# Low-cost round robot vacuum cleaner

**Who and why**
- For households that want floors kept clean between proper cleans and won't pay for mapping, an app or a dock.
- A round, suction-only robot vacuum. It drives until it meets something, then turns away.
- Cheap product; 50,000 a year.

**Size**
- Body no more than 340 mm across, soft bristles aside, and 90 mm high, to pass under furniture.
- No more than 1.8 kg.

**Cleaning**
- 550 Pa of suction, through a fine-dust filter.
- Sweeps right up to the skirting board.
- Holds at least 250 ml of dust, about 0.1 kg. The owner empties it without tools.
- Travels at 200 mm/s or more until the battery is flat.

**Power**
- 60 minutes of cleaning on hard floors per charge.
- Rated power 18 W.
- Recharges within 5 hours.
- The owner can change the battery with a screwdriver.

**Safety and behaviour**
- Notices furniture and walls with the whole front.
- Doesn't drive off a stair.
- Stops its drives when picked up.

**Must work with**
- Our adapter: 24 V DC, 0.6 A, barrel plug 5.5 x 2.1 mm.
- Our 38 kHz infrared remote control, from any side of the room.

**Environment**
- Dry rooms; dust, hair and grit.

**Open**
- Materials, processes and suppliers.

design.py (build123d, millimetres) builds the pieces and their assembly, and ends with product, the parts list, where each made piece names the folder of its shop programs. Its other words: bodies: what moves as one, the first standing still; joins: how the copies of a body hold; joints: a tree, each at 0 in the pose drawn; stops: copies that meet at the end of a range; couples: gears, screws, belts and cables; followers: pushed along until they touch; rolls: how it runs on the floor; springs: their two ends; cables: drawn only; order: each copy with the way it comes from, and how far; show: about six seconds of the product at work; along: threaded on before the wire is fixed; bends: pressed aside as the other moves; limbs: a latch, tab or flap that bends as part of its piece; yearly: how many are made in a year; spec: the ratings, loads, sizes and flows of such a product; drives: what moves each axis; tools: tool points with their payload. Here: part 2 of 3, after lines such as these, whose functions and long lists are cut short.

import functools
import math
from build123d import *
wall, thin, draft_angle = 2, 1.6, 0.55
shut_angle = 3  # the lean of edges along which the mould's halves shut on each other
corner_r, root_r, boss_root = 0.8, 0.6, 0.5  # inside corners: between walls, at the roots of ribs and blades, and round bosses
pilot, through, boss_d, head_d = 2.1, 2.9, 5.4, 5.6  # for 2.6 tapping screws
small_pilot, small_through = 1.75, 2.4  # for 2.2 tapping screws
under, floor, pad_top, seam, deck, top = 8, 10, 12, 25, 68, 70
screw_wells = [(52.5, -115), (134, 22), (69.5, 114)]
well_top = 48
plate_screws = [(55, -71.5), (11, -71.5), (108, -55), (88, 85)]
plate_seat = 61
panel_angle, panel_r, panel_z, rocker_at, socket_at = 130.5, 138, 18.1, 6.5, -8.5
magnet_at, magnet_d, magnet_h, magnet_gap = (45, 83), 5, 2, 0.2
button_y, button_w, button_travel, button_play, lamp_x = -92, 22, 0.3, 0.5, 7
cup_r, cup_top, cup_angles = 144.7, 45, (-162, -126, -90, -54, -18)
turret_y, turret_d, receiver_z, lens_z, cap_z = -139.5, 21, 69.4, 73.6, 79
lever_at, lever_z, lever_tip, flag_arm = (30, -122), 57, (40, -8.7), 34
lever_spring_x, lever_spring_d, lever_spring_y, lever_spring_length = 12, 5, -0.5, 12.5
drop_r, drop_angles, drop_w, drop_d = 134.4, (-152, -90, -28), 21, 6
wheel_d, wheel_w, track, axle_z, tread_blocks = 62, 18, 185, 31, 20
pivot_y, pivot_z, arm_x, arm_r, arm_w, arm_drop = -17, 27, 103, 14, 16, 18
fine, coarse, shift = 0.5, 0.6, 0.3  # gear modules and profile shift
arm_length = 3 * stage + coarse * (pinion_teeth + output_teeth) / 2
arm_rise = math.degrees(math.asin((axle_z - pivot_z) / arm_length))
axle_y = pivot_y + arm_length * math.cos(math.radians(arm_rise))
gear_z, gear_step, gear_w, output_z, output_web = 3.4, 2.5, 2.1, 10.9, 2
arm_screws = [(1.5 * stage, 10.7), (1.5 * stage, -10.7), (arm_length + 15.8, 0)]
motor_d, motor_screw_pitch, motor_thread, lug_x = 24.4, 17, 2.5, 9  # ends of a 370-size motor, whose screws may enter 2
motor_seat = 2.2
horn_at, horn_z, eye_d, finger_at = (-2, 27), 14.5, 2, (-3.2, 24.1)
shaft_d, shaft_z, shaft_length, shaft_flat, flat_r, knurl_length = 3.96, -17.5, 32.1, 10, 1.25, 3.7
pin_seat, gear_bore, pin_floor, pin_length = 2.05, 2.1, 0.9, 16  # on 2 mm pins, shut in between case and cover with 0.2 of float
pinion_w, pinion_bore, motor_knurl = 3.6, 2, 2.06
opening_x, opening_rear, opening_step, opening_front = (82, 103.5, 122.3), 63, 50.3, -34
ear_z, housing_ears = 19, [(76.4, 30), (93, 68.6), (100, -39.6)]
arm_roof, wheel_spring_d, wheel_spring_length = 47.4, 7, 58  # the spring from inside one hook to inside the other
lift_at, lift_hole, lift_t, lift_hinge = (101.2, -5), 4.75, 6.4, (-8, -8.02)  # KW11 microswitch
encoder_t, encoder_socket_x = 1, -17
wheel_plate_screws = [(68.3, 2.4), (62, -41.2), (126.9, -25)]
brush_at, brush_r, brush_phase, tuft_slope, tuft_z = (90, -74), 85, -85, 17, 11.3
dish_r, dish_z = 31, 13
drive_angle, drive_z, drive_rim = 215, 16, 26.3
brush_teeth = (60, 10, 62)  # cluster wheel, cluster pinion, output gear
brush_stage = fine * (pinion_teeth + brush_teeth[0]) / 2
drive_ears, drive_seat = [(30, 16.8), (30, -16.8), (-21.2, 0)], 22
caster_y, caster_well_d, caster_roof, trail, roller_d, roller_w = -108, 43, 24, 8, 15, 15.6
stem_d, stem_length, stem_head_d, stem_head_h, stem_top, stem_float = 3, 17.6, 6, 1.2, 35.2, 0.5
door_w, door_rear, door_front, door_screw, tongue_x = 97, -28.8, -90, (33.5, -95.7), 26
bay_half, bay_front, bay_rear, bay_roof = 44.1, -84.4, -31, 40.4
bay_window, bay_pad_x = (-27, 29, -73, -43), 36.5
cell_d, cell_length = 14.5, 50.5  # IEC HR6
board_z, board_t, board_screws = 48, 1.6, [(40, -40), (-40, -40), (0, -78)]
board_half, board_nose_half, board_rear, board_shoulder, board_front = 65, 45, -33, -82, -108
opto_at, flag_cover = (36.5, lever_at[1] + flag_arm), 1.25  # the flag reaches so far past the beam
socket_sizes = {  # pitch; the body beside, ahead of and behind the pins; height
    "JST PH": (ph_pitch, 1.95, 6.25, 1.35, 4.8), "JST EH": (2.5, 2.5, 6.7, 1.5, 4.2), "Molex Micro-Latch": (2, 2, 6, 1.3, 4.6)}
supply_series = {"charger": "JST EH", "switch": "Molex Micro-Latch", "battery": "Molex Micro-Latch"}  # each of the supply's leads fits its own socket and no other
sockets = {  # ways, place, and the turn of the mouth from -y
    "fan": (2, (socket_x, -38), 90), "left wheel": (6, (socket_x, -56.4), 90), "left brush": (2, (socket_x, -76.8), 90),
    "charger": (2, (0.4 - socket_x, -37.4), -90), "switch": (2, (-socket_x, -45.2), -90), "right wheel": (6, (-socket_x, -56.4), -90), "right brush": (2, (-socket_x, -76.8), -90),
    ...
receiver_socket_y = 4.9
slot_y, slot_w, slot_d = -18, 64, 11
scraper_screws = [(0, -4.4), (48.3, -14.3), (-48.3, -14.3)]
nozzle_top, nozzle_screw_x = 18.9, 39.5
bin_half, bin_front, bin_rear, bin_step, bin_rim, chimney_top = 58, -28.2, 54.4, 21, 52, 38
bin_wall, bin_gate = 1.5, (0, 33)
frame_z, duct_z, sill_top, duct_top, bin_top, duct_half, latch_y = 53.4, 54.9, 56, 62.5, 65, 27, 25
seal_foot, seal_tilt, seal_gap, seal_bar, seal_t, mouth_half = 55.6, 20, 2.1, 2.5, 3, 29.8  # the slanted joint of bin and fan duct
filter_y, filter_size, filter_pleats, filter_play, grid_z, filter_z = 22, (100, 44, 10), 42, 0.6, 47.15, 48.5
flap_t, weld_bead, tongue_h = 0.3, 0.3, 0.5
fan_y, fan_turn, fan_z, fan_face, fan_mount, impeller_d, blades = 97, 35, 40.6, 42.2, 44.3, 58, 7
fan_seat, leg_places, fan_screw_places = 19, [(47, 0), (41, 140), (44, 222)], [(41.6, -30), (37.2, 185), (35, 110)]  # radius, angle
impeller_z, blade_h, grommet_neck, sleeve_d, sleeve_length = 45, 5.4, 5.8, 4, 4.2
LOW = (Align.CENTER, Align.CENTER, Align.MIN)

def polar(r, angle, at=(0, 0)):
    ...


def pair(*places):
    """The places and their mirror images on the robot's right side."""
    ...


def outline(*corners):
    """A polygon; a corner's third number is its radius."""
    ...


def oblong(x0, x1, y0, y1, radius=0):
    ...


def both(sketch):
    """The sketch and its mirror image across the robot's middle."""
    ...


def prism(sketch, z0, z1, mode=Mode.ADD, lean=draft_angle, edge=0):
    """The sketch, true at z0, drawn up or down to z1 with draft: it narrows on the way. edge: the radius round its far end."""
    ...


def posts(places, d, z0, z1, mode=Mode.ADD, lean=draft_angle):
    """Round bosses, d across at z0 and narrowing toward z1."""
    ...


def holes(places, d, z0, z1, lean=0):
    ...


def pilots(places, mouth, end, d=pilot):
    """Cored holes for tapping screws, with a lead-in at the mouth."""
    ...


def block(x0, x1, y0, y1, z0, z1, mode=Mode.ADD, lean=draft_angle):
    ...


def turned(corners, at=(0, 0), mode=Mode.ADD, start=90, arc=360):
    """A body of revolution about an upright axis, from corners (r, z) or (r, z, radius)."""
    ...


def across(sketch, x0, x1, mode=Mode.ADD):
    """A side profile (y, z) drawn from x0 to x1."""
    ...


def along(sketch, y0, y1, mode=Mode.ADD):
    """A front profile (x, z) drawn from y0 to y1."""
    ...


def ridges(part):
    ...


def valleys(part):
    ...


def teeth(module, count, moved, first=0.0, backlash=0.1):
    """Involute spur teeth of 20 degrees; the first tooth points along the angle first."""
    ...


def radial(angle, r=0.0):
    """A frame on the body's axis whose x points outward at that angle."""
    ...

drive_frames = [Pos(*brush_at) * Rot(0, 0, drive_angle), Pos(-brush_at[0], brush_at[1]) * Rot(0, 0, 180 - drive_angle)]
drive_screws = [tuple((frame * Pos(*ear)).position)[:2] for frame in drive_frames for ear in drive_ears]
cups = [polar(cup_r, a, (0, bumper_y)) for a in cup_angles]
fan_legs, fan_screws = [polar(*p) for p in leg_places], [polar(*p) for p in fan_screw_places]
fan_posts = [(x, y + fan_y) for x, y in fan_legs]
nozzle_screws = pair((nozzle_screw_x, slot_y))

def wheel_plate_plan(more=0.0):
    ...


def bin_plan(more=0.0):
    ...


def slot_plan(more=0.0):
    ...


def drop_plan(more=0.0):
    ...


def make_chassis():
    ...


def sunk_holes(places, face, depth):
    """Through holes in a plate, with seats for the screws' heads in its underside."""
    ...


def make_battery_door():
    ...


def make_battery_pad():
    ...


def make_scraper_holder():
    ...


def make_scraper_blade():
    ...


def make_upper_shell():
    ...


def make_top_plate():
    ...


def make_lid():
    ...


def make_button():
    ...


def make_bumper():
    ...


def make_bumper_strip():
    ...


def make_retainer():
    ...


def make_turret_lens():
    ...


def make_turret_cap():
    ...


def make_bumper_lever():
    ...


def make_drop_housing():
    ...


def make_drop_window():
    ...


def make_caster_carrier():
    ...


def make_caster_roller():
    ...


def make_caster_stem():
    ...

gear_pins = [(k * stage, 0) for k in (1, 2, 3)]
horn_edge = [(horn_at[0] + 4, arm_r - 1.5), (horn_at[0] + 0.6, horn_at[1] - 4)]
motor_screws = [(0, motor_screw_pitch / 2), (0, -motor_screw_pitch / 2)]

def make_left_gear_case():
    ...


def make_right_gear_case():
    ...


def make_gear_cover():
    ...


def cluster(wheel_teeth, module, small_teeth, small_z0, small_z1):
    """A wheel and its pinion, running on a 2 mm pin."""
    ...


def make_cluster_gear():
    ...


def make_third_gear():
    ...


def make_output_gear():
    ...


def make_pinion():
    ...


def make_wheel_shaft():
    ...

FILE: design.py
rim_r, tyre_z, hub_grip, hub_pip = 27.5, (track - wheel_w) / 2 - arm_x, 6, 0.9


def rim_keys():
    with BuildSketch() as s:
        with PolarLocations(rim_r, 4, 45):
            Rectangle(1.6, 3)
    return s.sketch


@functools.cache
def make_wheel_hub():
    edge = tyre_z + wheel_w
    with BuildPart() as p:
        turned([(0, tyre_z), (rim_r - 0.1, tyre_z, 0.6), (rim_r + 0.1, edge), (rim_r - 1.4, edge), (rim_r - 1.7, tyre_z + thin), (0, tyre_z + thin)])
        prism(rim_keys(), edge, tyre_z + 1)
        posts([(0, 0)], 8.4, tyre_z + 1, -6.3)
        posts([(0, 0)], 5, tyre_z, tyre_z - hub_pip)  # it meets the housing before the hub can leave its shaft
        with BuildSketch() as ribs:
            with PolarLocations(15, 6):
                Rectangle(23, 1.2)
        prism(ribs.sketch, tyre_z + 1, -9)
        fillet(valleys(p.part).filter_by(lambda e: e.length > 4 and math.hypot(e.center().X, e.center().Y) < rim_r - 1), root_r)
        with BuildSketch() as bore:
            Circle(shaft_d / 2 - 0.03)
            add(oblong(flat_r - 0.02, 3, -3, 3), mode=Mode.SUBTRACT)
        prism(bore.sketch, shaft_z, shaft_z + hub_grip, Mode.SUBTRACT, 0)
        holes([(0, 0)], shaft_d + 0.3, -6.3, shaft_z + hub_grip, 1)
    return p.part


@functools.cache
def make_tyre():
    pitch, middle = 360 / tread_blocks, tyre_z + wheel_w / 2
    with BuildPart() as p:
        for turn, edge in ((0, tyre_z), (pitch / 2, tyre_z + wheel_w)):
            with BuildSketch() as row:
                Circle(wheel_d / 2)
                with PolarLocations(wheel_d / 2, tread_blocks, 90 - arm_rise + pitch / 2 + turn):
                    add(outline((-1.6, -1.7), (0.5, -2.3), (0.5, 2.3), (-1.6, 1.7)), mode=Mode.SUBTRACT)
                Circle(rim_r - 0.8, mode=Mode.SUBTRACT)
            prism(row.sketch, middle, edge, lean=0)
        add(make_wheel_hub(), mode=Mode.SUBTRACT)
    return p.part


@functools.cache
def housing_body(more):
    """The wheel housing's inside, grown by more."""
    (a, b, c), foot, hood = opening_x, pad_top - (more < thin), 34
    with BuildSketch() as side:
        with Locations((axle_y, axle_z - 1.8)):
            Circle(hood + more)
        add(oblong(-10, 80, 0, axle_z))
    roof = outline((-45, 0), (-45, 28 + 1.4 * more), (-26, arm_roof + more, 3 + more), (80, arm_roof + more), (80, 0))
    with BuildPart() as p:
        for profile, x, y0, y1 in ((roof, c, opening_front, opening_step), (side.sketch, b, 0, opening_rear)):  # over the arm, and over the wheel
            with BuildPart() as room:
                prism(oblong(a - more, x + more, y0 - more, y1 + more, 1.5 + more), foot, 70)
                across(profile, 70, 130, Mode.INTERSECT)
                fillet(ridges(room.part).filter_by(lambda e: e.center().Z > seam), corner_r + more)
        fillet(valleys(p.part), corner_r)
    return p.part


def trunnion_slots(mode=Mode.SUBTRACT):
    for r, x0, x1 in ((13.75, 77, 83), (4.15, 121.5, 127)):
        half, rise = polar(r, shut_angle)
        foot = half + (pivot_z + rise - 5) * math.tan(math.radians(shut_angle))
        with BuildSketch() as slot:
            with Locations((pivot_y, pivot_z)):
                Circle(r)
            add(outline((pivot_y - half, pivot_z + rise), (pivot_y - foot, 5), (pivot_y + foot, 5), (pivot_y + half, pivot_z + rise)))
        across(slot.sketch, x0, x1, mode)


def on_arm(place, drop=0):
    """Where a point of the arm's plan lies in y and z, with the arm dropped so far."""
    return polar(math.hypot(*place), arm_rise - drop + math.degrees(math.atan2(place[1], place[0])), (pivot_y, pivot_z))


spring_x = arm_x + horn_z
horn_y, spring_z = on_arm(horn_at)
wheel_spring_start = horn_y + eye_d / 2
anchor_y = wheel_spring_start + wheel_spring_length + eye_d / 2
lift_screw, lift_peg = ((lift_at[0] + side * lift_hole, lift_at[1]) for side in (-1, 1))


def horn_slot(mode=Mode.SUBTRACT):
    """The slot in the housing's roof; its rear end is the arm's lower stop, and the horn's finger comes in through its bay."""
    (y0, z0), (y1, z1) = (on_arm(corner, arm_drop) for corner in horn_edge)
    end = y0 + (y1 - y0) * (arm_roof - z0) / (z1 - z0)
    block(spring_x - 2, spring_x + 2, horn_y - 7, end, arm_roof + thin, 42, mode)
    block(spring_x - 6.6, spring_x, horn_y - 3, horn_y + 1, arm_roof + thin, 42, mode)


def anchor_window(mode=Mode.SUBTRACT):
    """The core comes through it to form the underside of the spring's eye."""
    with BuildPart() as window:
        block(spring_x - 2.9, spring_x + 2.9, anchor_y - 2.9, anchor_y + 4, arm_roof - 1, spring_z - 1, lean=shut_angle)
        block(spring_x - 3, spring_x + 3, anchor_y - 3, anchor_y + 3.2, arm_roof - 1, spring_z - 1, Mode.INTERSECT, 0)
    add(window.part, mode=mode)


@functools.cache
def make_left_wheel_housing():
    roof = arm_roof + thin
    with BuildPart() as ear:  # between two gussets, with x toward the housing's wall
        prism(outline((-3.2, -4.9, 0.8), (5, -4.9), (5, 4.9), (-3.2, 4.9, 0.8)), ear_z, ear_z + wall)
        with BuildPart():
            for y in (-4.1, 4.1):
                block(-3.2, 5.2, y - 0.7, y + 0.7, ear_z + 1, ear_z + 14)
            along(outline((-2.6, ear_z + 1), (-2.6, ear_z + wall + 0.6), (4, ear_z + 13), (5, ear_z + 13), (5, ear_z + 1)), -6, 6, Mode.INTERSECT)
    with BuildPart() as p:
        add(housing_body(thin))
        add([Pos(*at) * Rot(0, 0, turn) * ear.part for at, turn in zip(housing_ears, (0, -90, 90))])
        # Eye for the spring, on a braced stem
        block(spring_x - 2.4, spring_x + 2.4, anchor_y + 3.2, anchor_y + 5.4, roof - 0.5, spring_z + 1)
        prism(outline((spring_x - 2.3, anchor_y - 2.3, 2.2), (spring_x + 2.3, anchor_y - 2.3, 2.2), (spring_x + 2.3, anchor_y + 4), (spring_x - 2.3, anchor_y + 4)), spring_z - 1, spring_z + 1)
        with BuildPart():
            block(spring_x - 0.7, spring_x + 0.7, anchor_y + 4, anchor_y + 12, roof - 0.5, spring_z + 1)
            across(outline((anchor_y + 5, roof - 1), (anchor_y + 11, roof - 1), (anchor_y + 5, spring_z + 1)), spring_x - 1, spring_x + 1, Mode.INTERSECT)
        holes([(spring_x, anchor_y)], eye_d, spring_z - 1, spring_z + 1)
        add(housing_body(0), mode=Mode.SUBTRACT)
        anchor_window()
        block(opening_x[1] + 2, opening_x[2] + 0.5, axle_y - 0.8, axle_y + 0.8, arm_roof + 0.5, axle_z + arm_r + 0.12)  # the arm's upper stop
        trunnion_slots()
        block(arm_x - 5.2, arm_x - 0.2, pivot_y + 11, pivot_y + 15, arm_roof + 0.5, 36.5)  # takes the arm's thrust inboard
        horn_slot()
        holes(housing_ears, through, ear_z, ear_z + wall)
        # Peg and screw boss for the lift switch
        posts([lift_peg], 2.3, roof, roof + 4)
        posts([lift_screw], 4.7, arm_roof + 0.5, roof - 7)
        pilots([lift_screw], roof, roof - 7, small_pilot)
    return p.part


@functools.cache
def make_right_wheel_housing():
    with BuildPart() as p:
        add(make_left_wheel_housing())
        mirror(about=Plane.YZ, mode=Mode.REPLACE)
    return p.part


@functools.cache
def make_left_wheel_plate():
    with BuildPart() as p:
        prism(wheel_plate_plan(), under, floor)
        # Saddles under the trunnions
        for r, x0, x1, z in ((13.75, 80.2, 82, 19), (4.15, 122.2, 124, 25)):
            with BuildPart():
                block(x0, x1, pivot_y - r + 0.2, pivot_y + r - 0.2, floor, z)
                with Locations(Pos(x0, pivot_y, pivot_z) * Rot(0, 90, 0)):
                    Cylinder(r, 6, mode=Mode.SUBTRACT)
        turned([(0, under - 2), (dish_r + 6, under - 2), (16, dish_z), (0, dish_z)], brush_at, Mode.SUBTRACT, -90)
        sunk_holes(wheel_plate_screws, under, wall)
    return p.part


@functools.cache
def make_right_wheel_plate():
    with BuildPart() as p:
        add(make_left_wheel_plate())
        mirror(about=Plane.YZ, mode=Mode.REPLACE)
    return p.part


# Side brushes. A drive's frame lies on the brush's axis, with x toward the motor.

def drive_ear_plan():
    with BuildSketch() as s:
        for x, y in drive_ears:
            with Locations(Pos(x, y) * Rot(0, 0, math.degrees(math.atan2(-y, -0.2 * x))) * Pos(3, 0)):
                SlotCenterToCenter(6, 6.8)
    return s.sketch


def drive_drums(more, z0, z1, mode=Mode.ADD):
    for k, r in enumerate((16.4, 16, 11.2)):
        posts([(k * brush_stage, 0)], 2 * (r + more), z0, z1, mode)


@functools.cache
def make_brush_case():
    inner = drive_z + thin
    with BuildPart() as p:
        drive_drums(thin, drive_rim, drive_z)
        prism(drive_ear_plan(), drive_rim, drive_seat)
        drive_drums(0, drive_rim, inner, Mode.SUBTRACT)
        posts([(0, 0)], 10.2, drive_z, dish_z)
        posts([(0, 0)], 10.2, inner, inner + 0.4)
        posts([(brush_stage, 0)], 5, drive_z, drive_z - 0.9)
        holes([(0, 0)], 7.22, inner + 0.4, dish_z, 0.7)
        holes([(brush_stage, 0)], pin_seat, drive_z, inner)
        holes(drive_ears, through, drive_seat, drive_rim, 1)
    return p.part


@functools.cache
def make_brush_cover():
    face, motor = drive_rim + thin, 2 * brush_stage
    with BuildPart() as p:
        drive_drums(thin, drive_rim, face)
        prism(drive_ear_plan(), drive_rim, face)
        posts([(0, 0)], 7, drive_rim, drive_rim - 2.2)
        posts([(brush_stage, 0)], 4.6, drive_rim, drive_rim - 2.4)
        holes([(0, 0)], 4.2, drive_rim - 3, face - 0.9)
        holes([(0, 0)], 3, face - 0.9, face)  # the journal bears on the ring round this hole, in which its gate's vestige runs clear
        holes([(brush_stage, 0)], pin_seat, drive_rim - 3, drive_z + 10.2)
        holes([(motor, 0)], 6.5, drive_rim, face)
        holes([(motor, y) for _, y in motor_screws], 2.2, drive_rim, face)
        holes(drive_ears, through, drive_rim, face)
    return p.part


@functools.cache
def make_brush_cluster():
    with BuildPart() as p:
        add(cluster(brush_teeth[0], fine, brush_teeth[1], -3.8, 0))
    return p.part


hub_seat, hex_af = 7.6, 5.5


@functools.cache
def make_brush_gear():
    low = drive_z + thin + 0.4
    with BuildPart() as p:
        extrude(Pos(0, 0, low) * teeth(fine, brush_teeth[2], -shift, 180 / brush_teeth[2]), 3, dir=(0, 0, 1))
        turned([(5.2, low + 1.7), (12.4, low + 1.7), (12.5, low + 3), (5.1, low + 3)], mode=Mode.SUBTRACT)
        posts([(0, 0)], 7, low, dish_z - 1)
        posts([(0, 0)], 4, low + 3, drive_rim + 0.4)
        with BuildSketch() as drive:
            RegularPolygon(hex_af / 2, 6, major_radius=False)
        prism(drive.sketch, dish_z - 1, hub_seat)
        pilots([(0, 0)], hub_seat, low + 1.5)
    return p.part


def tuft_frame(angle):
    """On the brush's axis, with z running out along one arm."""
    return Pos(0, 0, tuft_z) * Rot(0, 0, angle) * Rot(0, 90 + tuft_slope, 0)


tuft_root, arm_end, tuft_d = 15, 25, 4


@functools.cache
def make_brush_hub():
    with BuildPart() as p:
        turned([(0, 3), (8, 3, 8), (14, 6, 2.5), (13.9, 10.8), (12, 10.8), (11.8, 7), (7.5, 5.2), (5.3, 5.2), (5.2, dish_z - 1), (0, dish_z - 1)])
        with Locations(*[tuft_frame(a) * Pos(0, 0, 12.4) for a in (0, 120, 240)]):
            Cone(3.2, 2.95, arm_end - 12.4, align=LOW)
        with Locations(*[tuft_frame(a) * Pos(0, 0, tuft_root) for a in (0, 120, 240)]):
            Cylinder(tuft_d / 2, 12, align=LOW, mode=Mode.SUBTRACT)
        with BuildSketch() as drive:
            RegularPolygon(hex_af / 2 + 0.03, 6, major_radius=False)
        prism(drive.sketch, dish_z - 1, hub_seat, Mode.SUBTRACT)
        holes([(0, 0)], head_d, 3, hub_seat - thin, draft_angle)
        holes([(0, 0)], through, 3, hub_seat)
    return p.part


@functools.cache
def make_tuft():
    """A bundle of nylon bristles as the floor bends it, on the brush's axis."""
    start, knee_r = arm_end + 0.5, 36
    with BuildPart() as p:
        with Locations(tuft_frame(0) * Pos(0, 0, tuft_root)):
            Cylinder(tuft_d / 2, start - tuft_root, align=LOW)
        strands = []
        for row in range(-2, 3):
            for k in range(5 - abs(row)):
                u, v = 0.68 * row, 0.78 * (k - (4 - abs(row)) / 2)
                foot = (tuft_frame(0) * Pos(u, v, start - 0.3)).position
                knee = Vector(knee_r, 1.8 * v, 1.7 - 0.95 * u)
                tip = Vector(brush_r - 0.6 * ((3 * k + row) % 4) - 0.2 * v * v, 5.8 * v + 0.3 * row, 0.9 - 0.42 * u)
                strands += [Solid.make_cylinder(r, (b - a).length + more, Plane(a, z_dir=b - a)) for a, b, r, more in ((foot, knee, 0.3, 0.3), (knee, tip, 0.27, 0))]
        add(strands)
    return p.part


@functools.cache
def make_felt_washer():
    with BuildPart() as p:
        turned([(3.6, 0), (7, 0), (7, 1), (3.6, 1)])
    return p.part


# Fan. Its frame lies on the fan's axis.

def volute_plan(more=0.0, mouth=27):
    """The spiral room round the impeller, drawn from four centres, and its outlet."""
    c, r = 1.3, 38.7 + more
    with BuildSketch() as s:
        with BuildLine():
            first = CenterArc((c, c), r, 0, -90)
            CenterArc((c, -c), r - 2 * c, -90, -90)
            CenterArc((-c, -c), r - 4 * c, 180, -90)
            tongue = CenterArc((-c, c), r - 6 * c, 90, -math.degrees(math.asin((22 - more + c) / (r - 6 * c))))
            Polyline(tongue @ 1, (22 - more, mouth), (r + c, mouth), first @ 0)
        make_face()
    return Rot(0, 0, fan_turn) * s.sketch


fan_rim = duct_z - 1.5
shroud_studs = [polar(20, -24 + 360 * k / blades) for k in range(blades)]  # they place the shroud for welding


def seal_y(z, gap=0.0):
    """The bin's outlet face at height z, or the face that lies gap behind it. It overhangs, so the bin meets the gasket only in its last 2.6 mm down."""
    return seal_foot + (z - frame_z) * math.tan(math.radians(seal_tilt)) + gap / math.cos(math.radians(seal_tilt))


def behind_bin_outlet(mode=Mode.SUBTRACT, high=bin_top + 1):
    across(outline((seal_y(frame_z - 1), frame_z - 1), (70, frame_z - 1), (70, high), (seal_y(high), high)), -40, 40, mode)


def ahead_of_duct_mouth():
    across(Pos(-fan_y, 0) * outline((50, frame_z - 1), *[(seal_y(z, seal_gap), z) for z in (frame_z - 1, deck)], (50, deck)), -40, 40, Mode.SUBTRACT)


duct_mouth = seal_y(fan_rim, seal_gap) - fan_y


def leg_cups(mode=Mode.SUBTRACT):
    posts(fan_legs, 8.6, fan_z + thin + 0.1, fan_seat + 3, mode)


@functools.cache
def make_fan_case():
    inner = fan_z + thin
    with BuildPart() as p:
        prism(volute_plan(thin + 0.1), fan_z, fan_rim)
        posts(fan_screws, boss_d + 0.2, fan_z, fan_rim)
        for r, a in leg_places:
            prism(radial(a, r) * oblong(-10, 0, -4.5, 4.5), fan_z, inner)
        posts(fan_legs, 11.6, inner, fan_seat + 1.5)
        prism(volute_plan(0, 32), fan_rim, inner, Mode.SUBTRACT, edge=corner_r)
        leg_cups()
        holes(fan_legs, grommet_neck, fan_seat, fan_seat + 3)
        pilots(fan_screws, fan_rim, inner)
        # Raised seat for the motor, with countersunk screws under the impeller
        posts([(0, 0)], motor_d + 4, inner, fan_mount)
        holes([(0, 0)], motor_d + 0.4, fan_z, fan_face)
        holes([(0, 0)], 6.5, fan_face, fan_mount)
        for at in motor_screws:
            turned([(0, fan_face), (1.6, fan_face), (1.6, fan_mount - 1.8), (3.4, fan_mount), (0, fan_mount)], at, Mode.SUBTRACT)
    return p.part


def duct_plan(more=0.0, past=0.0):
    half, r = duct_half + more, 15 + more
    with BuildSketch() as s:
        Circle(r)
        add(outline((-half, duct_mouth - past), (half, duct_mouth - past), (half, duct_mouth + 8), (r - 0.5, 0), (0.5 - r, 0), (-half, duct_mouth + 8)))
    return s.sketch


def duct_seam(width):
    """A band along the middle of the duct's wall, open at its mouth."""
    with BuildSketch() as s:
        add(duct_plan(0.75 + width / 2, -1.4))
        add(duct_plan(0.75 - width / 2), mode=Mode.SUBTRACT)
    return s.sketch


@functools.cache
def make_fan_cover():
    with BuildPart() as p:
        with BuildSketch() as plan:
            add(volute_plan(thin))
            with Locations(*fan_screws):
                Circle(3.4)
            add(oblong(-duct_half - 1.8, duct_half + 1.8, duct_mouth, -20))
            add(oblong(-mouth_half, mouth_half, duct_mouth - 1, duct_mouth + 6))
        prism(plan.sketch, fan_rim, duct_z)
        block(0.15 - duct_half, duct_half - 0.15, duct_mouth, duct_mouth + 2.3, duct_z, sill_top)  # backs the gasket's lower bar
        ahead_of_duct_mouth()
        prism(duct_seam(1), duct_z, duct_z - tongue_h, Mode.SUBTRACT)  # groove for the duct's tongue, with room for the melt
        holes([(0, 0)], 26, fan_rim, duct_z)
        holes(fan_screws, through, fan_rim, duct_z)
    return p.part


@functools.cache
def make_fan_duct():
    with BuildPart() as p:
        prism(duct_plan(1.5), duct_z, duct_top + 1.2, edge=root_r + 1.2)
        block(-mouth_half, mouth_half, duct_mouth, duct_mouth + 6, duct_z, bin_top)  # the flange that backs the gasket
        prism(duct_plan(0, 3), duct_z, duct_top, Mode.SUBTRACT, edge=root_r)
        ahead_of_duct_mouth()
        # Tongue, whose ridge is the energy director
        prism(duct_seam(0.8), duct_z, duct_z - tongue_h - weld_bead)
        chamfer(p.edges().group_by(Axis.Z)[0], weld_bead)
    return p.part


def blade_line(across_blade):
    """Three points of a blade's arc: 0 on its trailing face and 1 on its leading one."""
    return [polar(11.5 + 0.4 * across_blade, 6.8 * across_blade), polar(20, -27 + 6 * across_blade), polar(28.6, -50 + 4.7 * across_blade)]


@functools.cache
def make_impeller():
    back = impeller_z + 1.2
    with BuildSketch() as blade:
        with BuildLine():
            first, second = ThreePointArc(*blade_line(0)), ThreePointArc(*blade_line(1))
            Line(first @ 0, second @ 0)
            Line(first @ 1, second @ 1)
        make_face()
    with BuildPart() as p:
        turned([(0, impeller_z), (impeller_d / 2 + 1, impeller_z), (impeller_d / 2 + 1, back), (3.2, back, 1.2), (2.7, back + 4.4, 0.8), (0, back + 4.4)])
        with PolarLocations(0, blades):
            prism(blade.sketch, back, back + blade_h, lean=1)
        fillet(valleys(p.part), root_r)
        posts([(0, 0)], impeller_d, impeller_z, back + blade_h, Mode.INTERSECT, 0)
        posts(shroud_studs, 1, back + blade_h, back + blade_h + 1)
        # Energy directors on the blades, each side of the studs
        middle = Edge.make_three_point_arc(*blade_line(0.5))
        with BuildSketch(Plane.XY.offset(back + blade_h)):
            with PolarLocations(0, blades):
                SlotArc(middle.trim(0.08, 0.34), 0.5)
                SlotArc(middle.trim(0.5, 0.94), 0.5)
        extrude(amount=weld_bead, taper=30)
        holes([(0, 0)], pinion_bore, impeller_z, back + 4.4)
    return p.part


@functools.cache
def make_impeller_shroud():
    low = impeller_z + 1.2 + blade_h
    with BuildPart() as p:
        turned([(11.2, low, 0.8), (impeller_d / 2, low), (impeller_d / 2, low + 1.1), (12.4, low + 1.1), (12.3, low + 2.8), (11.2, low + 2.8)])
        holes(shroud_studs, 1.1, low, low + 1.1)
    return p.part


def duct_gasket_plan():
    with BuildSketch() as s:
        Rectangle(2 * (duct_half + seal_bar), duct_top - sill_top + 2 * seal_bar)
        Rectangle(2 * duct_half, duct_top - sill_top, mode=Mode.SUBTRACT)
    return s.sketch


@functools.cache
def make_duct_gasket():
    with BuildPart() as p:
        extrude(duct_gasket_plan(), seal_t)
    return p.part


# Nozzle, bin and filters

@functools.cache
def make_nozzle():
    flange = nozzle_top - 1.5
    with BuildPart() as p:
        prism(slot_plan(1.5), flange, floor)
        prism(oblong(-nozzle_screw_x - 3.2, nozzle_screw_x + 3.2, slot_y - 9.2, slot_y + 9.2, 5), flange, nozzle_top)
        prism(slot_plan(), nozzle_top, floor, Mode.SUBTRACT)
        for x in (-25.5, -8.5, 8.5, 25.5):
            block(x - 0.9, x + 0.9, slot_y - 6, slot_y + 6, floor + 0.5, floor + 3)
        holes(nozzle_screws, small_through, flange, nozzle_top)
    return p.part


@functools.cache
def make_nozzle_gasket():
    with BuildPart() as p:
        prism(slot_plan(3.4), 0, 3, lean=0)
        prism(slot_plan(), 0, 3, Mode.SUBTRACT, 0)
    return p.part


@functools.cache
def bin_body(inset=0.0):
    """The bin's outside, with the step that clears the nozzle; with an inset, the room that lies so far inside it. Its round edges lead it into its well."""
    with BuildPart() as p:
        prism(bin_plan(-inset), bin_rim, floor + inset)
        with BuildPart(mode=Mode.SUBTRACT) as step:
            block(-70, 70, -40, 2 + inset, floor - 1, bin_step + inset)
            fillet(step.edges().filter_by(Axis.X).group_by(Axis.Z)[-1].sort_by(Axis.Y)[-1], corner_r + inset)
        fillet(p.edges().filter_by(Axis.X).group_by(Axis.Z)[0].sort_by(Axis.Y)[0], 3 - inset)
        fillet(ridges(p.part).filter_by(lambda e: e.center().Z < bin_rim - 1), corner_r + bin_wall - inset)
    return p.part


def bin_hollows(mode=Mode.SUBTRACT):
    """The relief under the flap's shelf, and the chimney."""
    prism(oblong(-slot_w / 2, slot_w / 2, -40, slot_y - slot_d / 2 - bin_wall, 1), bin_step - 1, chimney_top - bin_wall, mode, edge=corner_r)
    prism(slot_plan(), bin_step - 1, chimney_top, mode)


@functools.cache
def make_bin():
    with BuildPart() as room:
        add(bin_body(bin_wall))
        block(-slot_w / 2 - 1.6, slot_w / 2 + 1.6, -40, slot_y + slot_d / 2 + 1.6, bin_step, chimney_top, Mode.SUBTRACT)
        fillet(ridges(room.part).filter_by(lambda e: e.center().Z < chimney_top - 1), corner_r)
    with BuildPart() as p:
        add(bin_body())
        add(room.part, mode=Mode.SUBTRACT)
        bin_hollows()
        # Barbs for the cover's loops
        for side in (1, -1):
            along(outline(*[(side * (bin_half + dx), bin_rim + dz) for dx, dz in ((-0.5, -2.4), (0.9, -2.4), (0.9, -1.8), (0, 0), (-0.5, 0))]), latch_y - 5.7, latch_y + 5.7)
    return p.part


@functools.cache
def make_flap():
    """Limp rubber: about 25 Pa of the fan's 550 lift it to 45 degrees, and its weight shuts it."""
    with BuildPart() as p:
        prism(oblong(-slot_w / 2 - 1.2, slot_w / 2 + 1.2, bin_front + 1.9, slot_y + slot_d / 2 + 1.2, 1), chimney_top, chimney_top + flap_t)
    return p.part


@functools.cache
def make_bin_gasket():
    with BuildPart() as p:
        prism(bin_plan(), 0, 2)
        prism(bin_plan(-3), 0, 2, Mode.SUBTRACT)
    return p.part


def filter_plan(more=0.0):
    w, d, _ = filter_size
    return oblong(-w / 2 - more, w / 2 + more, filter_y - d / 2 - more, filter_y + d / 2 + more, max(2 + more, 0))


@functools.cache
def make_filter_frame():
    with BuildPart() as p:
        prism(bin_plan(), frame_z, duct_z)
        # Sill of the outlet
        block(-mouth_half, mouth_half, bin_rear - 1, 60, frame_z, duct_z)
        block(0.15 - duct_half, duct_half - 0.15, bin_rear + 0.3, 60, duct_z, sill_top)
        behind_bin_outlet()
        # Pocket, from which the filter stands 3.6 proud for the fingers
        prism(filter_plan(filter_play + 1.45), frame_z, grid_z - 1.3, edge=root_r + 1.3)
        fillet(valleys(p.part).filter_by(lambda e: abs(e.center().Z - frame_z) < 0.1), corner_r)
        prism(filter_plan(filter_play), duct_z, grid_z, Mode.SUBTRACT, edge=root_r)
        with BuildSketch() as windows:
            with Locations((0, filter_y)), GridLocations(13.8, 20.3, 7, 2):
                RectangleRounded(12.4, 18.9, 1)
        prism(windows.sketch, grid_z, grid_z - 1.3, Mode.SUBTRACT)
        # Rib that places the cover
        with BuildSketch() as rib:
            add(bin_plan(-1.7))
            add(bin_plan(-2.9), mode=Mode.SUBTRACT)
            add(oblong(-duct_half - 1, duct_half + 1, 48, 60), mode=Mode.SUBTRACT)
        prism(rib.sketch, duct_z, duct_z + 1.5)
    return p.part


@functools.cache
def make_mesh():
    with BuildPart() as p:
        prism(filter_plan(), 0, 0.3)
    return p.part


@functools.cache
def make_filter_gasket():
    with BuildPart() as p:
        prism(filter_plan(0.4), 0, 1.5)
        prism(filter_plan(-2.2), 0, 1.5, Mode.SUBTRACT)
    return p.part


def loop_windows(mode=Mode.SUBTRACT):
    prism(both(oblong(bin_half, bin_half + 4, latch_y - 6.3, latch_y + 6.3)), duct_z, bin_rim - 2.45, mode, shut_angle)


@functools.cache
def make_bin_cover():
    ceiling = bin_top - bin_wall
    with BuildPart() as p:
        prism(bin_plan(), duct_z, bin_top)
        # Tapered loops that snap over the bin's barbs
        for y in (latch_y - 7.6, latch_y + 7.6):
            prism(both(oblong(bin_half - 1, bin_half + 2, y - 1.3, y + 1.3)), duct_z, ceiling)
        with BuildPart():
            prism(both(oblong(bin_half + 0.1, bin_half + 2, latch_y - 8.9, latch_y + 8.9)), duct_z, bin_rim - 4.6, lean=shut_angle)
            loop_windows()
        # Snout round the outlet
        block(-mouth_half, mouth_half, bin_rear - 1, 62, duct_z, bin_top)
        behind_bin_outlet()
        prism(bin_plan(-bin_wall), duct_z, ceiling, Mode.SUBTRACT, edge=corner_r)
        block(-duct_half, duct_half, 50, 62, duct_z, duct_top, Mode.SUBTRACT)
        # Ribs that hold the filter down, and two that the fingers take
        for x in (filter_size[0] / 2 - 1.2, 1.2 - filter_size[0] / 2):
            block(x - 0.6, x + 0.6, filter_y - 12, filter_y + 12, ceiling, filter_z + filter_size[2])
        prism(both(oblong(bin_half - 7, bin_half - 5.5, latch_y - 14, latch_y + 14, 0.5)), bin_top, bin_top + 2.3)
    return p.part


# Boards

def main_board_plan():
    return both(outline((0, board_rear), (board_half, board_rear, 2), (board_half, board_shoulder, 2), (board_nose_half, board_shoulder, 2), (board_nose_half, board_front, 2), (0, board_front)))


@functools.cache
def make_main_board():
    with BuildPart() as p:
        extrude(main_board_plan(), board_t)
        holes(board_screws, through, 0, board_t)
    return p.part


@functools.cache
def make_drop_board():
    with BuildPart() as p:
        extrude(drop_plan(), board_t)
    return p.part


@functools.cache
def make_encoder_board():
    with BuildPart() as p:
        extrude(outline((-23.5, -9, 1.5), (12.5, -9, 5), (12.5, 9, 5), (-23.5, 9, 1.5)), encoder_t)
        holes([(0, 0)], 6.6, 0, encoder_t)
        holes(pair((lug_x, 0)), 2, 0, encoder_t)
    return p.part


receiver_d = 17.2


@functools.cache
def make_receiver_board():
    with BuildPart() as p:
        Cylinder(receiver_d / 2, 1, align=LOW)
    return p.part


# Springs

wheel_spring_wire, lever_spring_wire = 0.7, 0.45


def coil(outer, wire, length):
    with BuildPart() as p:
        Cylinder(outer / 2, length, align=LOW)
        Cylinder(outer / 2 - wire, length, align=LOW, mode=Mode.SUBTRACT)
    return p.part


def make_wheel_spring():
    return coil(wheel_spring_d, wheel_spring_wire, wheel_spring_length)


def make_lever_spring():
    return coil(lever_spring_d, lever_spring_wire, lever_spring_length)


# Bought parts

def make_screw(d, length, head, high, point):
    """A pan-head screw with a cross recess."""
    with BuildPart() as p:
        turned([(0, -length), (0.1 * d if point > 1 else 0.38 * d, -length), (d / 2, point - length), (d / 2, 0), (head / 2, 0), (head / 2, high, 0.42 * high), (0, high)])
        for turn in (0, 90):
            with Locations(Pos(0, 0, high) * Rot(0, 0, turn)):
                Box(d, 0.22 * d, high, mode=Mode.SUBTRACT)
    return p.part

def make_tapping_screw(d, length):
    return make_screw(d, length, *{2.2: (4.2, 1.83), 2.6: (4.9, 2.16)}[d], 0.8 * d)


def make_flanged_screw(length):
    with BuildPart() as p:
        add(make_tapping_screw(2.6, length))
        Cylinder(3.6, 0.7, align=LOW)
    return p.part


def make_pin(length):
    with BuildPart() as p:
        Cylinder(1, length, align=LOW)
        chamfer(p.edges().filter_by(GeomType.CIRCLE), 0.2)
    return p.part


def make_bush():  # ISO 2795, 4 x 6 x 4
    with BuildPart() as p:
        turned([(2, 0), (2.8, 0), (3, 0.2), (3, 3.8), (2.8, 4), (2, 4)])
    return p.part


def make_grommet():
    with BuildPart() as p:
        turned([(sleeve_d / 2, 0), (3.9, 0, 0.4), (3.9, 1.5), (grommet_neck / 2, 1.5), (grommet_neck / 2, 3), (3.9, 3), (3.9, 4.5, 0.4), (sleeve_d / 2, 4.5)])
    return p.part


def make_sleeve():
    with BuildPart() as p:
        posts([(0, 0)], sleeve_d, 0, sleeve_length, lean=0)
        holes([(0, 0)], 2.7, 0, sleeve_length)
    return p.part


def make_magnet():
    with BuildPart() as p:
        Cylinder(magnet_d / 2, magnet_h, align=LOW)
    return p.part


def make_countersunk_screw():  # ISO 10642, M3 x 4
    with BuildPart() as p:
        turned([(0, -4), (1.2, -4), (1.5, -3.7), (1.5, -1.86), (3.36, 0), (0, 0)])
        with BuildSketch() as socket:
            RegularPolygon(1, 6, major_radius=False)
        prism(socket.sketch, 0, -1.1, Mode.SUBTRACT)
    return p.part


def make_motor(length, screw_d):
    """A brushed motor's can: its face on z = 0, with two solder lugs at the tail."""
    with BuildPart() as p:
        turned([(1.03, 1.6), (3.2, 1.6), (3.2, 0), (motor_d / 2, 0, 0.8), (motor_d / 2, -length, 0.5), (3.2, -length), (3.2, -length - 1.6), (1.03, -length - 1.6)])
        with Locations((lug_x, 0, -length - 0.8), (-lug_x, 0, -length - 0.8)):
            Box(0.4, 1.9, 1.8)
        holes(motor_screws, screw_d, -motor_thread, 0)
    return p.part


def make_motor_shaft(length, out, tail=1.2):
    # Its end is knurled, and drawn at the knurl's crests
    with BuildPart() as p:
        turned([(0, -length - tail), (0.8, -length - tail), (1, 0.2 - length - tail), (1, out - 4), (motor_knurl / 2, out - 3.8), (motor_knurl / 2, out - 0.3), (0.8, out), (0, out)])
    return p.part


def make_encoder_magnet():
    with BuildPart() as p:
        turned([(0.97, 0), (7, 0, 0.3), (7, 2.5, 0.3), (0.97, 2.5)])
    return p.part


def make_lift_switch():  # KW11, about the middle of its two holes
    with BuildPart() as p:
        prism(oblong(-9.9, 9.9, -7.3, 2.9, 0.6), -lift_t / 2, lift_t / 2, lean=0)
        block(-3.5, -1.5, -7.8, -7, -1.4, 1.4, lean=0)
        with Locations((-8, 4.4), (0.8, 4.4), (8, 4.4)):
            Box(0.5, 3.6, 2.8)
        holes(pair((lift_hole, 0)), 2.35, -lift_t / 2, lift_t / 2)
    return p.part


def make_lift_lever():
    with BuildPart() as p:
        Cylinder(0.7, 4)
        with Locations(Rot(0, 0, -13) * Pos(10.25, 0)):
            Box(20.5, 0.3, 4)
    return p.part


def make_battery():
    """Twelve AA cells in a sleeve, in two layers."""
    with BuildPart() as p:
        with BuildSketch(Plane.XZ) as section:
            with Locations((0, cell_d)):
                with GridLocations(cell_d - 0.05, cell_d, 6, 2):
                    Circle(cell_d / 2)
                Rectangle(5 * cell_d, 2 * cell_d - 3)
                Rectangle(6 * cell_d - 3, cell_d)
        extrude(amount=cell_length / 2 + 0.6, both=True)
    return p.part


def make_hepa_filter():
    """0.029 m2 of E11 paper, which takes about 260 Pa at 4 l/s; the air then rises through the slot at 5.7 m/s."""
    w, d, h = filter_size
    with BuildPart() as p:
        prism(filter_plan(), 0, h, lean=0)
        pleats = [(-w / 2 + 2.5 + k * (w - 5) / (2 * filter_pleats), h if k % 2 == 0 else 1.5) for k in range(2 * filter_pleats + 1)]
        along(outline(*pleats, (w / 2 - 2.5, h + 1), (2.5 - w / 2, h + 1)), filter_y - d / 2 + 2, filter_y + d / 2 - 2, Mode.SUBTRACT)
    return p.part


def make_rocker_switch():  # KCD11, for a cut-out of 13.6 x 8.6
    with BuildPart() as p:
        block(-7.5, 7.5, -5, 5, 0, 1.4)
        block(-6.75, 6.75, -4.25, 4.25, -10, 0, lean=0)
        along(outline((-5.3, 1.4), (5.3, 1.4), (5.3, 4.2), (0, 2.4), (-5.3, 1.9)), -3.2, 3.2)
        for side in (1, -1):
            along(outline((side * 6.7, -1.85), (side * 7.3, -1.85), (side * 6.7, -6)), -2, 2)
        with Locations((2.5, 0, -11.5), (-2.5, 0, -11.5)):
            Box(0.5, 3, 3)
    return p.part


def make_charging_socket():  # for a barrel plug of 5.5 x 2.1
    with BuildPart() as p:
        turned([(0, 0.5), (1, 0.5), (1, -8), (2.85, -8), (2.85, 1.4), (5, 1.4, 0.4), (5, 0), (4, 0), (4, -11), (0, -11)])
        for side in (1, -1):
            along(outline((side * 3.8, -1.85), (side * 4.5, -1.85), (side * 3.8, -6)), -1, 1)
        with Locations((2.5, 0, -12.5), (-2.5, 0, -12.5)):
            Box(0.4, 2, 3)
    return p.part


def make_slotted_switch():  # ITR9608
    with BuildPart() as p:
        block(-3, 3, -6.5, 6.5, 0, 10.5, lean=0)
        block(-3, 3, -2.5, 2.5, 2.6, 10.5, Mode.SUBTRACT, 0)
    return p.part


plug_end, small_plug_end = 7.1, 6


def make_socket(ways, series="JST PH"):  # its pins stand on the x axis, and its mouth looks to -y
    pitch, end, mouth, back, high = socket_sizes[series]
    half = pitch * (ways - 1) / 2 + end
    with BuildPart() as p:
        block(-half, half, -mouth, back, 0, high, lean=0)
        block(0.5 - half, half - 0.5, -mouth, 6 - mouth, 0.5, high - 0.5, Mode.SUBTRACT, 0)
        block(-0.9, 0.9, -4.6, -2, high - 0.5, high, Mode.SUBTRACT)
    return p.part


def make_plug(ways, series="JST PH"):
    pitch, end, mouth, _, high = socket_sizes[series]
    half = pitch * (ways - 1) / 2 + end - 0.05
    with BuildPart() as p:
        block(0.5 - half, half - 0.5, -plug_end, 5.97 - mouth, 0.55, high - 0.55, lean=0)
        block(-half, half, -plug_end, -mouth - 0.05, 0.3, high - 0.3, lean=0)
        across(outline((-4.55, high - 0.6), (-4.55, high - 0.15), (-3.2, high - 0.6)), -0.7, 0.7)
    return p.part


def make_small_socket():  # JST SH, three ways, top entry
    with BuildPart() as p:
        block(-2.5, 2.5, -1, 1.9, 0, 4.25, lean=0)
        block(-2, 2, -0.5, 1.5, 0.9, 4.25, Mode.SUBTRACT, 0)
        block(-2.5, 2.5, 0, 1, 1.5, 3.2, Mode.SUBTRACT)
    return p.part


def make_small_plug():
    with BuildPart() as p:
        block(-1.95, 1.95, -0.45, 1.45, 0.93, small_plug_end, lean=0)
        block(-2.5, 2.5, -0.9, 1.9, 4.3, small_plug_end)
        along(outline((-2.35, 3.15), (-1.9, 2), (1.9, 2), (2.35, 3.15)), 0.15, 0.85)
    return p.part


def make_key_base():
    with BuildPart() as p:
        block(-3, 3, -3, 3, 0, 3.5, lean=0)
        holes([(0, 0)], 3.5, 1, 3.5)
    return p.part


def make_key_plunger():
    with BuildPart() as p:
        posts([(0, 0)], 3.4, 1 + button_travel, 7, lean=0)
    return p.part


# Places

HERE, OVER = Location(), Rot(180, 0, 0)
arm_frames = [Location(Plane((side * arm_x, pivot_y, pivot_z), (0, *polar(1, arm_rise)), (side, 0, 0))) for side in (1, -1)]
axle_frames = [frame * Pos(arm_length, 0) for frame in arm_frames]
hub_frames = [Pos(*brush_at) * Rot(0, 0, brush_phase), Pos(-brush_at[0], brush_at[1]) * Rot(0, 0, 180 - brush_phase)]
brush_motor_frames = [frame * Pos(2 * brush_stage, 0, drive_rim + thin) * OVER for frame in drive_frames]
lever_frames = [Pos(*lever_at, lever_z), Pos(-lever_at[0], lever_at[1], lever_z) * Rot(0, 180, 0)]
drop_frames = [radial(a, drop_r) for a in drop_angles]
fan_frame, caster_frame = Pos(0, fan_y), Pos(0, caster_y)
panel_frame = radial(panel_angle, panel_r) * Pos(0, 0, panel_z) * Location(Plane.YZ)
board_top = board_z + board_t
wheel_motor_length, brush_motor_length, fan_motor_length = 30.8, 18.4, 30.8  # sizes 370, 310 and 370
cluster_z = drive_z + thin + 4
socket_frames = {name: Pos(*at, board_top) * Rot(0, 0, turn) * (Pos(0, 0, -board_t) * OVER if name == "battery" else HERE) for name, (_, at, turn) in sockets.items()}
two_way, three_way, four_way, six_way = ([socket_frames[name] for name in sockets if sockets[name][0] == ways and name not in supply_series] for ways in (2, 3, 4, 6))
encoder_frames = [frame * Pos(0, 0, -wheel_motor_length) * OVER for frame in arm_frames]
encoder_sockets = [frame * Pos(encoder_socket_x, 0, encoder_t) * Rot(0, 0, -90) for frame in encoder_frames]
lift_frames = [Pos(x, y, arm_roof + thin + lift_t / 2) * Rot(0, 180 * (x < 0), 0) for x, y in pair(lift_at)]
gasket_z = (sill_top + duct_top - seal_gap * math.sin(math.radians(seal_tilt))) / 2
gasket_frame = Pos(0, seal_y(gasket_z, seal_gap), gasket_z) * Rot(90 - seal_tilt, 0, 0)
sensor_sockets = [frame * Pos(0, 0, seam) * Rot(0, 0, 90) for frame in drop_frames] + [Pos(0, turret_y + receiver_socket_y, receiver_z) * Rot(0, 0, 180) * OVER]


def down(places, z):
    """Screws that are driven downward, with their heads bearing at z."""
    return [Pos(x, y, z) for x, y in places]


def up(places, z):
    return [Pos(x, y, z) * OVER for x, y in places]


if __name__ == "__main__":
    screw_8, screw_12 = make_tapping_screw(2.6, 8), make_tapping_screw(2.6, 12)
    small_screw, flanged_screw, grommet_screw = make_tapping_screw(2.2, 6.5), make_flanged_screw(6.5), make_flanged_screw(12)
    m3_screw, m2_screw = make_screw(3, 4, 5.6, 2.4, 0.36), make_screw(2, 3, 4, 1.6, 0.24)
    wheel_motor, wheel_rotor = make_motor(wheel_motor_length, 3), make_motor_shaft(wheel_motor_length, 6.5, 6.2)
    brush_motor, brush_rotor = make_motor(brush_motor_length, 2), make_motor_shaft(brush_motor_length, 7.4)
    gear_pin, brush_pin, bush, grommet = make_pin(pin_length), make_pin(10), make_bush(), make_grommet()
    wheel_spring, lever_spring, slotted_switch = make_wheel_spring(), make_lever_spring(), make_slotted_switch()
    socket_2, plug_2, socket_3, plug_3, small_socket, small_plug = make_socket(2), make_plug(2), make_socket(3), make_plug(3), make_small_socket(), make_small_plug()
    socket_5, plug_5, socket_6, plug_6 = make_socket(5), make_plug(5), make_socket(6), make_plug(6)
    lift_switch, lift_lever, encoder_magnet = make_lift_switch(), make_lift_lever(), make_encoder_magnet()
    assembly = Compound(children=[
        HERE * make_chassis(),  # Chassis-1
        HERE * make_upper_shell(),  # Upper shell-1
        HERE * make_top_plate(),  # Top plate-1
        HERE * make_lid(),  # Lid-1
        *[place * make_magnet() for place in down(pair(magnet_at), deck - magnet_h)],  # Lid magnet
        *[place * make_magnet() for place in down(pair(magnet_at), deck - 2 * magnet_h - magnet_gap)],  # Deck magnet
        Pos(0, button_y) * make_button(),  # Button-1
        HERE * make_bumper(),  # Bumper-1
        HERE * make_bumper_strip(),  # Bumper strip-1
        HERE * make_retainer(),  # Bumper retainer-1
        Pos(0, turret_y) * make_turret_lens(),  # Turret lens-1
        Pos(0, turret_y) * make_turret_cap(),  # Turret cap-1
        Pos(0, turret_y, receiver_z) * make_receiver_board(),  # Receiver board-1
        *[frame * make_bumper_lever() for frame in lever_frames],  # Bumper lever
        *[frame * Pos(lever_spring_x, lever_spring_y) * Rot(-90, 0, 0) * lever_spring for frame in lever_frames],  # Lever spring
        HERE * make_battery_door(),  # Battery door-1
        Pos(0, (bay_front + bay_rear) / 2, floor) * make_battery(),  # Battery pack-1
        *[place * make_battery_pad() for place in down(pair((bay_pad_x, (bay_front + bay_rear) / 2)), bay_roof - 2)],  # Battery pad
        HERE * make_scraper_holder(),  # Scraper holder-1
        HERE * make_scraper_blade(),  # Scraper blade-1
        HERE * make_left_wheel_plate(),  # Left wheel plate-1
        HERE * make_right_wheel_plate(),  # Right wheel plate-1
        HERE * make_left_wheel_housing(),  # Left wheel housing-1
        HERE * make_right_wheel_housing(),  # Right wheel housing-1
        arm_frames[0] * make_left_gear_case(),  # Left gear case-1
        arm_frames[1] * make_right_gear_case(),  # Right gear case-1
        *[frame * make_gear_cover() for frame in arm_frames],  # Gear cover
        *[frame * wheel_motor for frame in arm_frames],  # Wheel motor
        *[frame * wheel_rotor for frame in arm_frames],  # Wheel motor rotor
        *[frame * Pos(0, 0, 2.2) * make_pinion() for frame in arm_frames],  # Pinion
        *[frame * Pos(*pin, pin_floor) * gear_pin for frame in arm_frames for pin in gear_pins],  # Gear pin
        *[frame * Pos(*gear_pins[k], gear_z + k * gear_step) * make_cluster_gear() for frame in arm_frames for k in (0, 1)],  # Cluster gear
        *[frame * Pos(*gear_pins[2], gear_z + 2 * gear_step) * make_third_gear() for frame in arm_frames],  # Third gear
        *[frame * Pos(0, 0, output_z) * make_output_gear() for frame in axle_frames],  # Output gear
        *[frame * Pos(0, 0, z) * bush for frame in axle_frames for z in (-6, output_z - 4.2)],  # Bush
        *[frame * Pos(0, 0, shaft_z) * make_wheel_shaft() for frame in axle_frames],  # Wheel shaft
        *[frame * make_wheel_hub() for frame in axle_frames],  # Wheel hub
        *[frame * make_tyre() for frame in axle_frames],  # Tyre
        *[Pos(x, y, spring_z) * Rot(-90, 0, 0) * wheel_spring for x, y in pair((spring_x, wheel_spring_start))],  # Wheel spring
        *[frame * make_encoder_board() for frame in encoder_frames],  # Encoder board
        *[frame * Pos(0, 0, 3.2) * encoder_magnet for frame in encoder_frames],  # Encoder magnet
        *[frame * lift_switch for frame in lift_frames],  # Lift switch
        *[frame * Pos(*lift_hinge) * lift_lever for frame in lift_frames],  # Lift switch lever
        *[frame * make_brush_case() for frame in drive_frames],  # Brush case
        *[frame * make_brush_cover() for frame in drive_frames],  # Brush cover
        *[frame * brush_motor for frame in brush_motor_frames],  # Brush motor
        *[frame * brush_rotor for frame in brush_motor_frames],  # Brush motor rotor
        *[frame * Pos(0, 0, 3.4) * make_pinion() for frame in brush_motor_frames],  # Pinion
        *[frame * Pos(brush_stage, 0, drive_z) * brush_pin for frame in drive_frames],  # Brush pin
        *[frame * Pos(brush_stage, 0, cluster_z) * make_brush_cluster() for frame in drive_frames],  # Brush cluster
        *[frame * make_brush_gear() for frame in drive_frames],  # Brush gear
        *[frame * Pos(0, 0, dish_z - 1) * make_felt_washer() for frame in hub_frames],  # Felt washer
        *[frame * make_brush_hub() for frame in hub_frames],  # Brush hub
        *[frame * Rot(0, 0, a) * make_tuft() for frame in hub_frames for a in (0, 120, 240)],  # Bristle tuft
        caster_frame * make_caster_carrier(),  # Caster carrier-1
        caster_frame * Pos(0, 0, stem_top) * make_caster_stem(),  # Caster stem-1
        caster_frame * Pos(-11, -trail, roller_d / 2) * Rot(0, 90, 0) * make_pin(22),  # Caster axle-1
        caster_frame * Pos(0, -trail, roller_d / 2) * Rot(0, 90, 0) * make_caster_roller(),  # Caster roller-1
        *[frame * Pos(0, 0, under + 1.5) * make_drop_window() for frame in drop_frames],  # Drop sensor window
        *[frame * make_drop_housing() for frame in drop_frames],  # Drop sensor housing
        *[frame * Pos(0, 0, seam - board_t) * make_drop_board() for frame in drop_frames],  # Drop sensor board
        fan_frame * make_fan_case(),  # Fan case-1
        fan_frame * make_fan_cover(),  # Fan cover-1
        fan_frame * Pos(0, 0, weld_bead) * make_fan_duct(),  # Fan duct-1
        fan_frame * Pos(0, 0, fan_face) * make_motor(fan_motor_length, 3),  # Fan motor-1
        fan_frame * Pos(0, 0, fan_face) * make_motor_shaft(fan_motor_length, 8.2),  # Fan motor rotor-1
        fan_frame * make_impeller(),  # Impeller-1
        fan_frame * Pos(0, 0, weld_bead) * make_impeller_shroud(),  # Impeller shroud-1
        *[place * grommet for place in down(fan_posts, fan_seat)],  # Fan grommet
        *[place * make_sleeve() for place in down(fan_posts, fan_seat)],  # Fan mount sleeve
        gasket_frame * make_duct_gasket(),  # Duct gasket-1
        HERE * make_nozzle(),  # Nozzle-1
        Pos(0, 0, nozzle_top) * make_nozzle_gasket(),  # Nozzle gasket-1
        HERE * make_bin(),  # Bin-1
        HERE * make_flap(),  # Inlet flap-1
        Pos(0, 0, frame_z - 2) * make_bin_gasket(),  # Bin gasket-1
        HERE * make_filter_frame(),  # Filter frame-1
        Pos(0, 0, grid_z) * make_mesh(),  # Prefilter mesh-1
        Pos(0, 0, grid_z + 0.3) * make_filter_gasket(),  # Filter gasket-1
        Pos(0, 0, filter_z) * make_hepa_filter(),  # HEPA filter-1
        HERE * make_bin_cover(),  # Bin cover-1
        Pos(0, 0, board_z) * make_main_board(),  # Main board-1
        *[place * slotted_switch for place in down(pair(opto_at), board_top)],  # Bumper switch
        Pos(0, button_y, board_top) * make_key_base(),  # Key base-1
        Pos(0, button_y, board_top) * make_key_plunger(),  # Key plunger-1
        *[frame * socket_2 for frame in two_way],  # Two-way socket
        *[frame * plug_2 for frame in two_way],  # Two-way plug
        *[frame * socket_3 for frame in three_way],  # Three-way socket
        *[frame * plug_3 for frame in three_way],  # Three-way plug
        four_way[0] * make_socket(4),  # Four-way socket-1
        four_way[0] * make_plug(4),  # Four-way plug-1
        socket_frames["charger"] * make_socket(2, supply_series["charger"]),  # Charge lead socket-1
        socket_frames["charger"] * make_plug(2, supply_series["charger"]),  # Charge lead plug-1
        socket_frames["switch"] * make_socket(2, supply_series["switch"]),  # Switch lead socket-1
        socket_frames["switch"] * make_plug(2, supply_series["switch"]),  # Switch lead plug-1
        socket_frames["battery"] * make_socket(3, supply_series["battery"]),  # Battery lead socket-1
        socket_frames["battery"] * make_plug(3, supply_series["battery"]),  # Battery lead plug-1
        *[frame * socket_5 for frame in encoder_sockets],  # Five-way socket
        *[frame * plug_5 for frame in encoder_sockets],  # Five-way plug
        *[frame * socket_6 for frame in six_way],  # Six-way socket
        *[frame * plug_6 for frame in six_way],  # Six-way plug
        *[frame * small_socket for frame in sensor_sockets],  # Sensor socket
        *[frame * small_plug for frame in sensor_sockets],  # Sensor plug
        panel_frame * Pos(rocker_at, 0) * make_rocker_switch(),  # Main switch-1
        panel_frame * Pos(socket_at, 0) * make_charging_socket(),  # Charging socket-1
        *[place * screw_8 for place in up(pair(*screw_wells), well_top - wall)],  # Body screw
        *[place * screw_8 for place in up(pair(*plate_screws), plate_seat - thin)],  # Top plate screw
        *[place * screw_8 for place in up(cups, cup_top - wall)],  # Retainer screw
        *[place * screw_8 for place in down(pair(*housing_ears), ear_z + wall)],  # Housing screw
        *[place * screw_8 for place in up(pair(*wheel_plate_screws), under + 1)],  # Wheel plate screw
        *[place * screw_8 for place in up(pair(door_screw), under + 1)],  # Door screw
        *[place * screw_8 for place in up(scraper_screws, under - 1.4)],  # Scraper screw
        *[place * screw_8 for place in up(pair(brush_at), hub_seat - thin)],  # Brush screw
        *[place * screw_8 for place in down([(x, y + fan_y) for x, y in fan_screws], duct_z)],  # Fan cover screw
        *[place * screw_8 for place in down(board_screws, board_top)],  # Board screw
        *[place * screw_12 for place in down(drive_screws, drive_rim + thin)],  # Brush drive screw
        *[place * small_screw for place in down(nozzle_screws, nozzle_top)],  # Nozzle screw
        *[frame * place * small_screw for frame in arm_frames for place in down(arm_screws, arm_w + 1)],  # Gear cover screw
        *[place * flanged_screw for place in up(pair(lever_at), lever_z - 4.2)],  # Lever screw
        *[place * make_tapping_screw(2.2, 13) for place in down(pair(lift_screw), arm_roof + thin + lift_t)],  # Lift switch screw
        *[place * grommet_screw for place in down(fan_posts, fan_seat + sleeve_length)],  # Fan mount screw
        *[frame * place * m3_screw for frame in arm_frames for place in down(motor_screws, motor_seat)],  # Motor screw
        *[fan_frame * place * make_countersunk_screw() for place in down(motor_screws, fan_mount - 0.04)],  # Fan motor screw
        *[frame * place * m2_screw for frame in brush_motor_frames for place in down(motor_screws, thin)],  # Brush motor screw
    ])


def made(name, material, finish, **more):
    return {name: {"folder": name.lower().replace(" ", "_"), "material": material, "finish": finish, **more}}


def bought(name, what, finish=None, **more):
    return {name: {"bought": what, **({"finish": finish} if finish else {}), **more}}


def copies(name, *numbers):
    return [f"{name}-{n}" for n in numbers]


def span(name, first, last):
    return copies(name, *range(first, last + 1))


def motor(name, what, screw_d, pitch, grams):
    threads = [{"male": False, "d": screw_d, "pitch": pitch, "from": [x, y, 0], "to": [x, y, -motor_thread]} for x, y in motor_screws]
    return bought(name, what, "zinc steel", material="steel", grams=grams, threads=threads) | bought(f"{name} rotor", what, "steel", material="steel")


def flanged(name, length):
    thread = {"male": True, "d": 2.6, "pitch": -1.17, "from": [0, 0, 0], "to": [0, 0, -length]}
    return bought(name, f"flange-head tapping screw 2.6 x {length}", "zinc steel", material="steel", threads=[thread])


def connector(name, kind):
    return bought(f"{name} socket", f"board socket {kind}", "ivory plastic", material="PA6") | bought(f"{name} plug", f"crimp plug {kind}", "white plastic", material="PA6")


def point(frame, x=0, y=0, z=0):
    return [round(v, 2) for v in (frame * Pos(x, y, z)).position]


def way(frame, x, y, z):
    return [round(v, 4) for v in (frame * Pos(x, y, z)).position - frame.position]


def put(what, direction=None, travel=30, **more):
    return {"put": what if isinstance(what, list) else [what], **({"from": list(direction), "travel": travel} if direction else {}), **more}


BLACK, GLOSS, WHITE, FOAM = "#3a3a40 plastic", "#5c5e6a plastic", "white plastic", "#202020 foam"
X, Y, UP, DOWN, AHEAD = [1, 0, 0], [0, 1, 0], [0, 0, 1], [0, 0, -1], [0, -1, 0]

wheel_rpm, brush_rpm, fan_rpm = 5600, 5200, 13000  # the wheels then make 290 mm/s

pieces = {}
for name in ("Chassis", "Upper shell", "Bumper", "Bumper retainer", "Battery door", "Scraper holder", "Left wheel plate", "Right wheel plate", "Left wheel housing", "Right wheel housing",
             "Left gear case", "Right gear case", "Gear cover", "Wheel hub", "Drop sensor housing", "Fan case", "Fan cover", "Fan duct", "Impeller", "Impeller shroud"):
    pieces |= made(name, "ABS", BLACK)
for name in ("Brush case", "Brush cover"):
    pieces |= made(name, "PA6", BLACK)
for name in ("Top plate", "Lid"):
    pieces |= made(name, "ABS", GLOSS)
for name in ("Cluster gear", "Third gear", "Output gear", "Brush cluster", "Brush gear"):
    pieces |= made(name, "acetal (POM)", WHITE)
for name in ("Battery pad", "Duct gasket", "Nozzle gasket", "Bin gasket", "Filter gasket"):  # soft polyurethane, 4 kPa at 30%
    pieces |= made(name, "foam", FOAM)
for name, mask in (("Main board", "green"), ("Drop sensor board", "green"), ("Encoder board", "green"), ("Receiver board", "black")):
    pieces |= made(name, "FR4", f"{mask} plastic")
for name in ("Body screw", "Top plate screw", "Retainer screw", "Housing screw", "Wheel plate screw", "Door screw", "Scraper screw", "Brush screw", "Fan cover screw", "Board screw"):
    pieces |= bought(name, "TAPPING 2.6x8")
pieces |= (
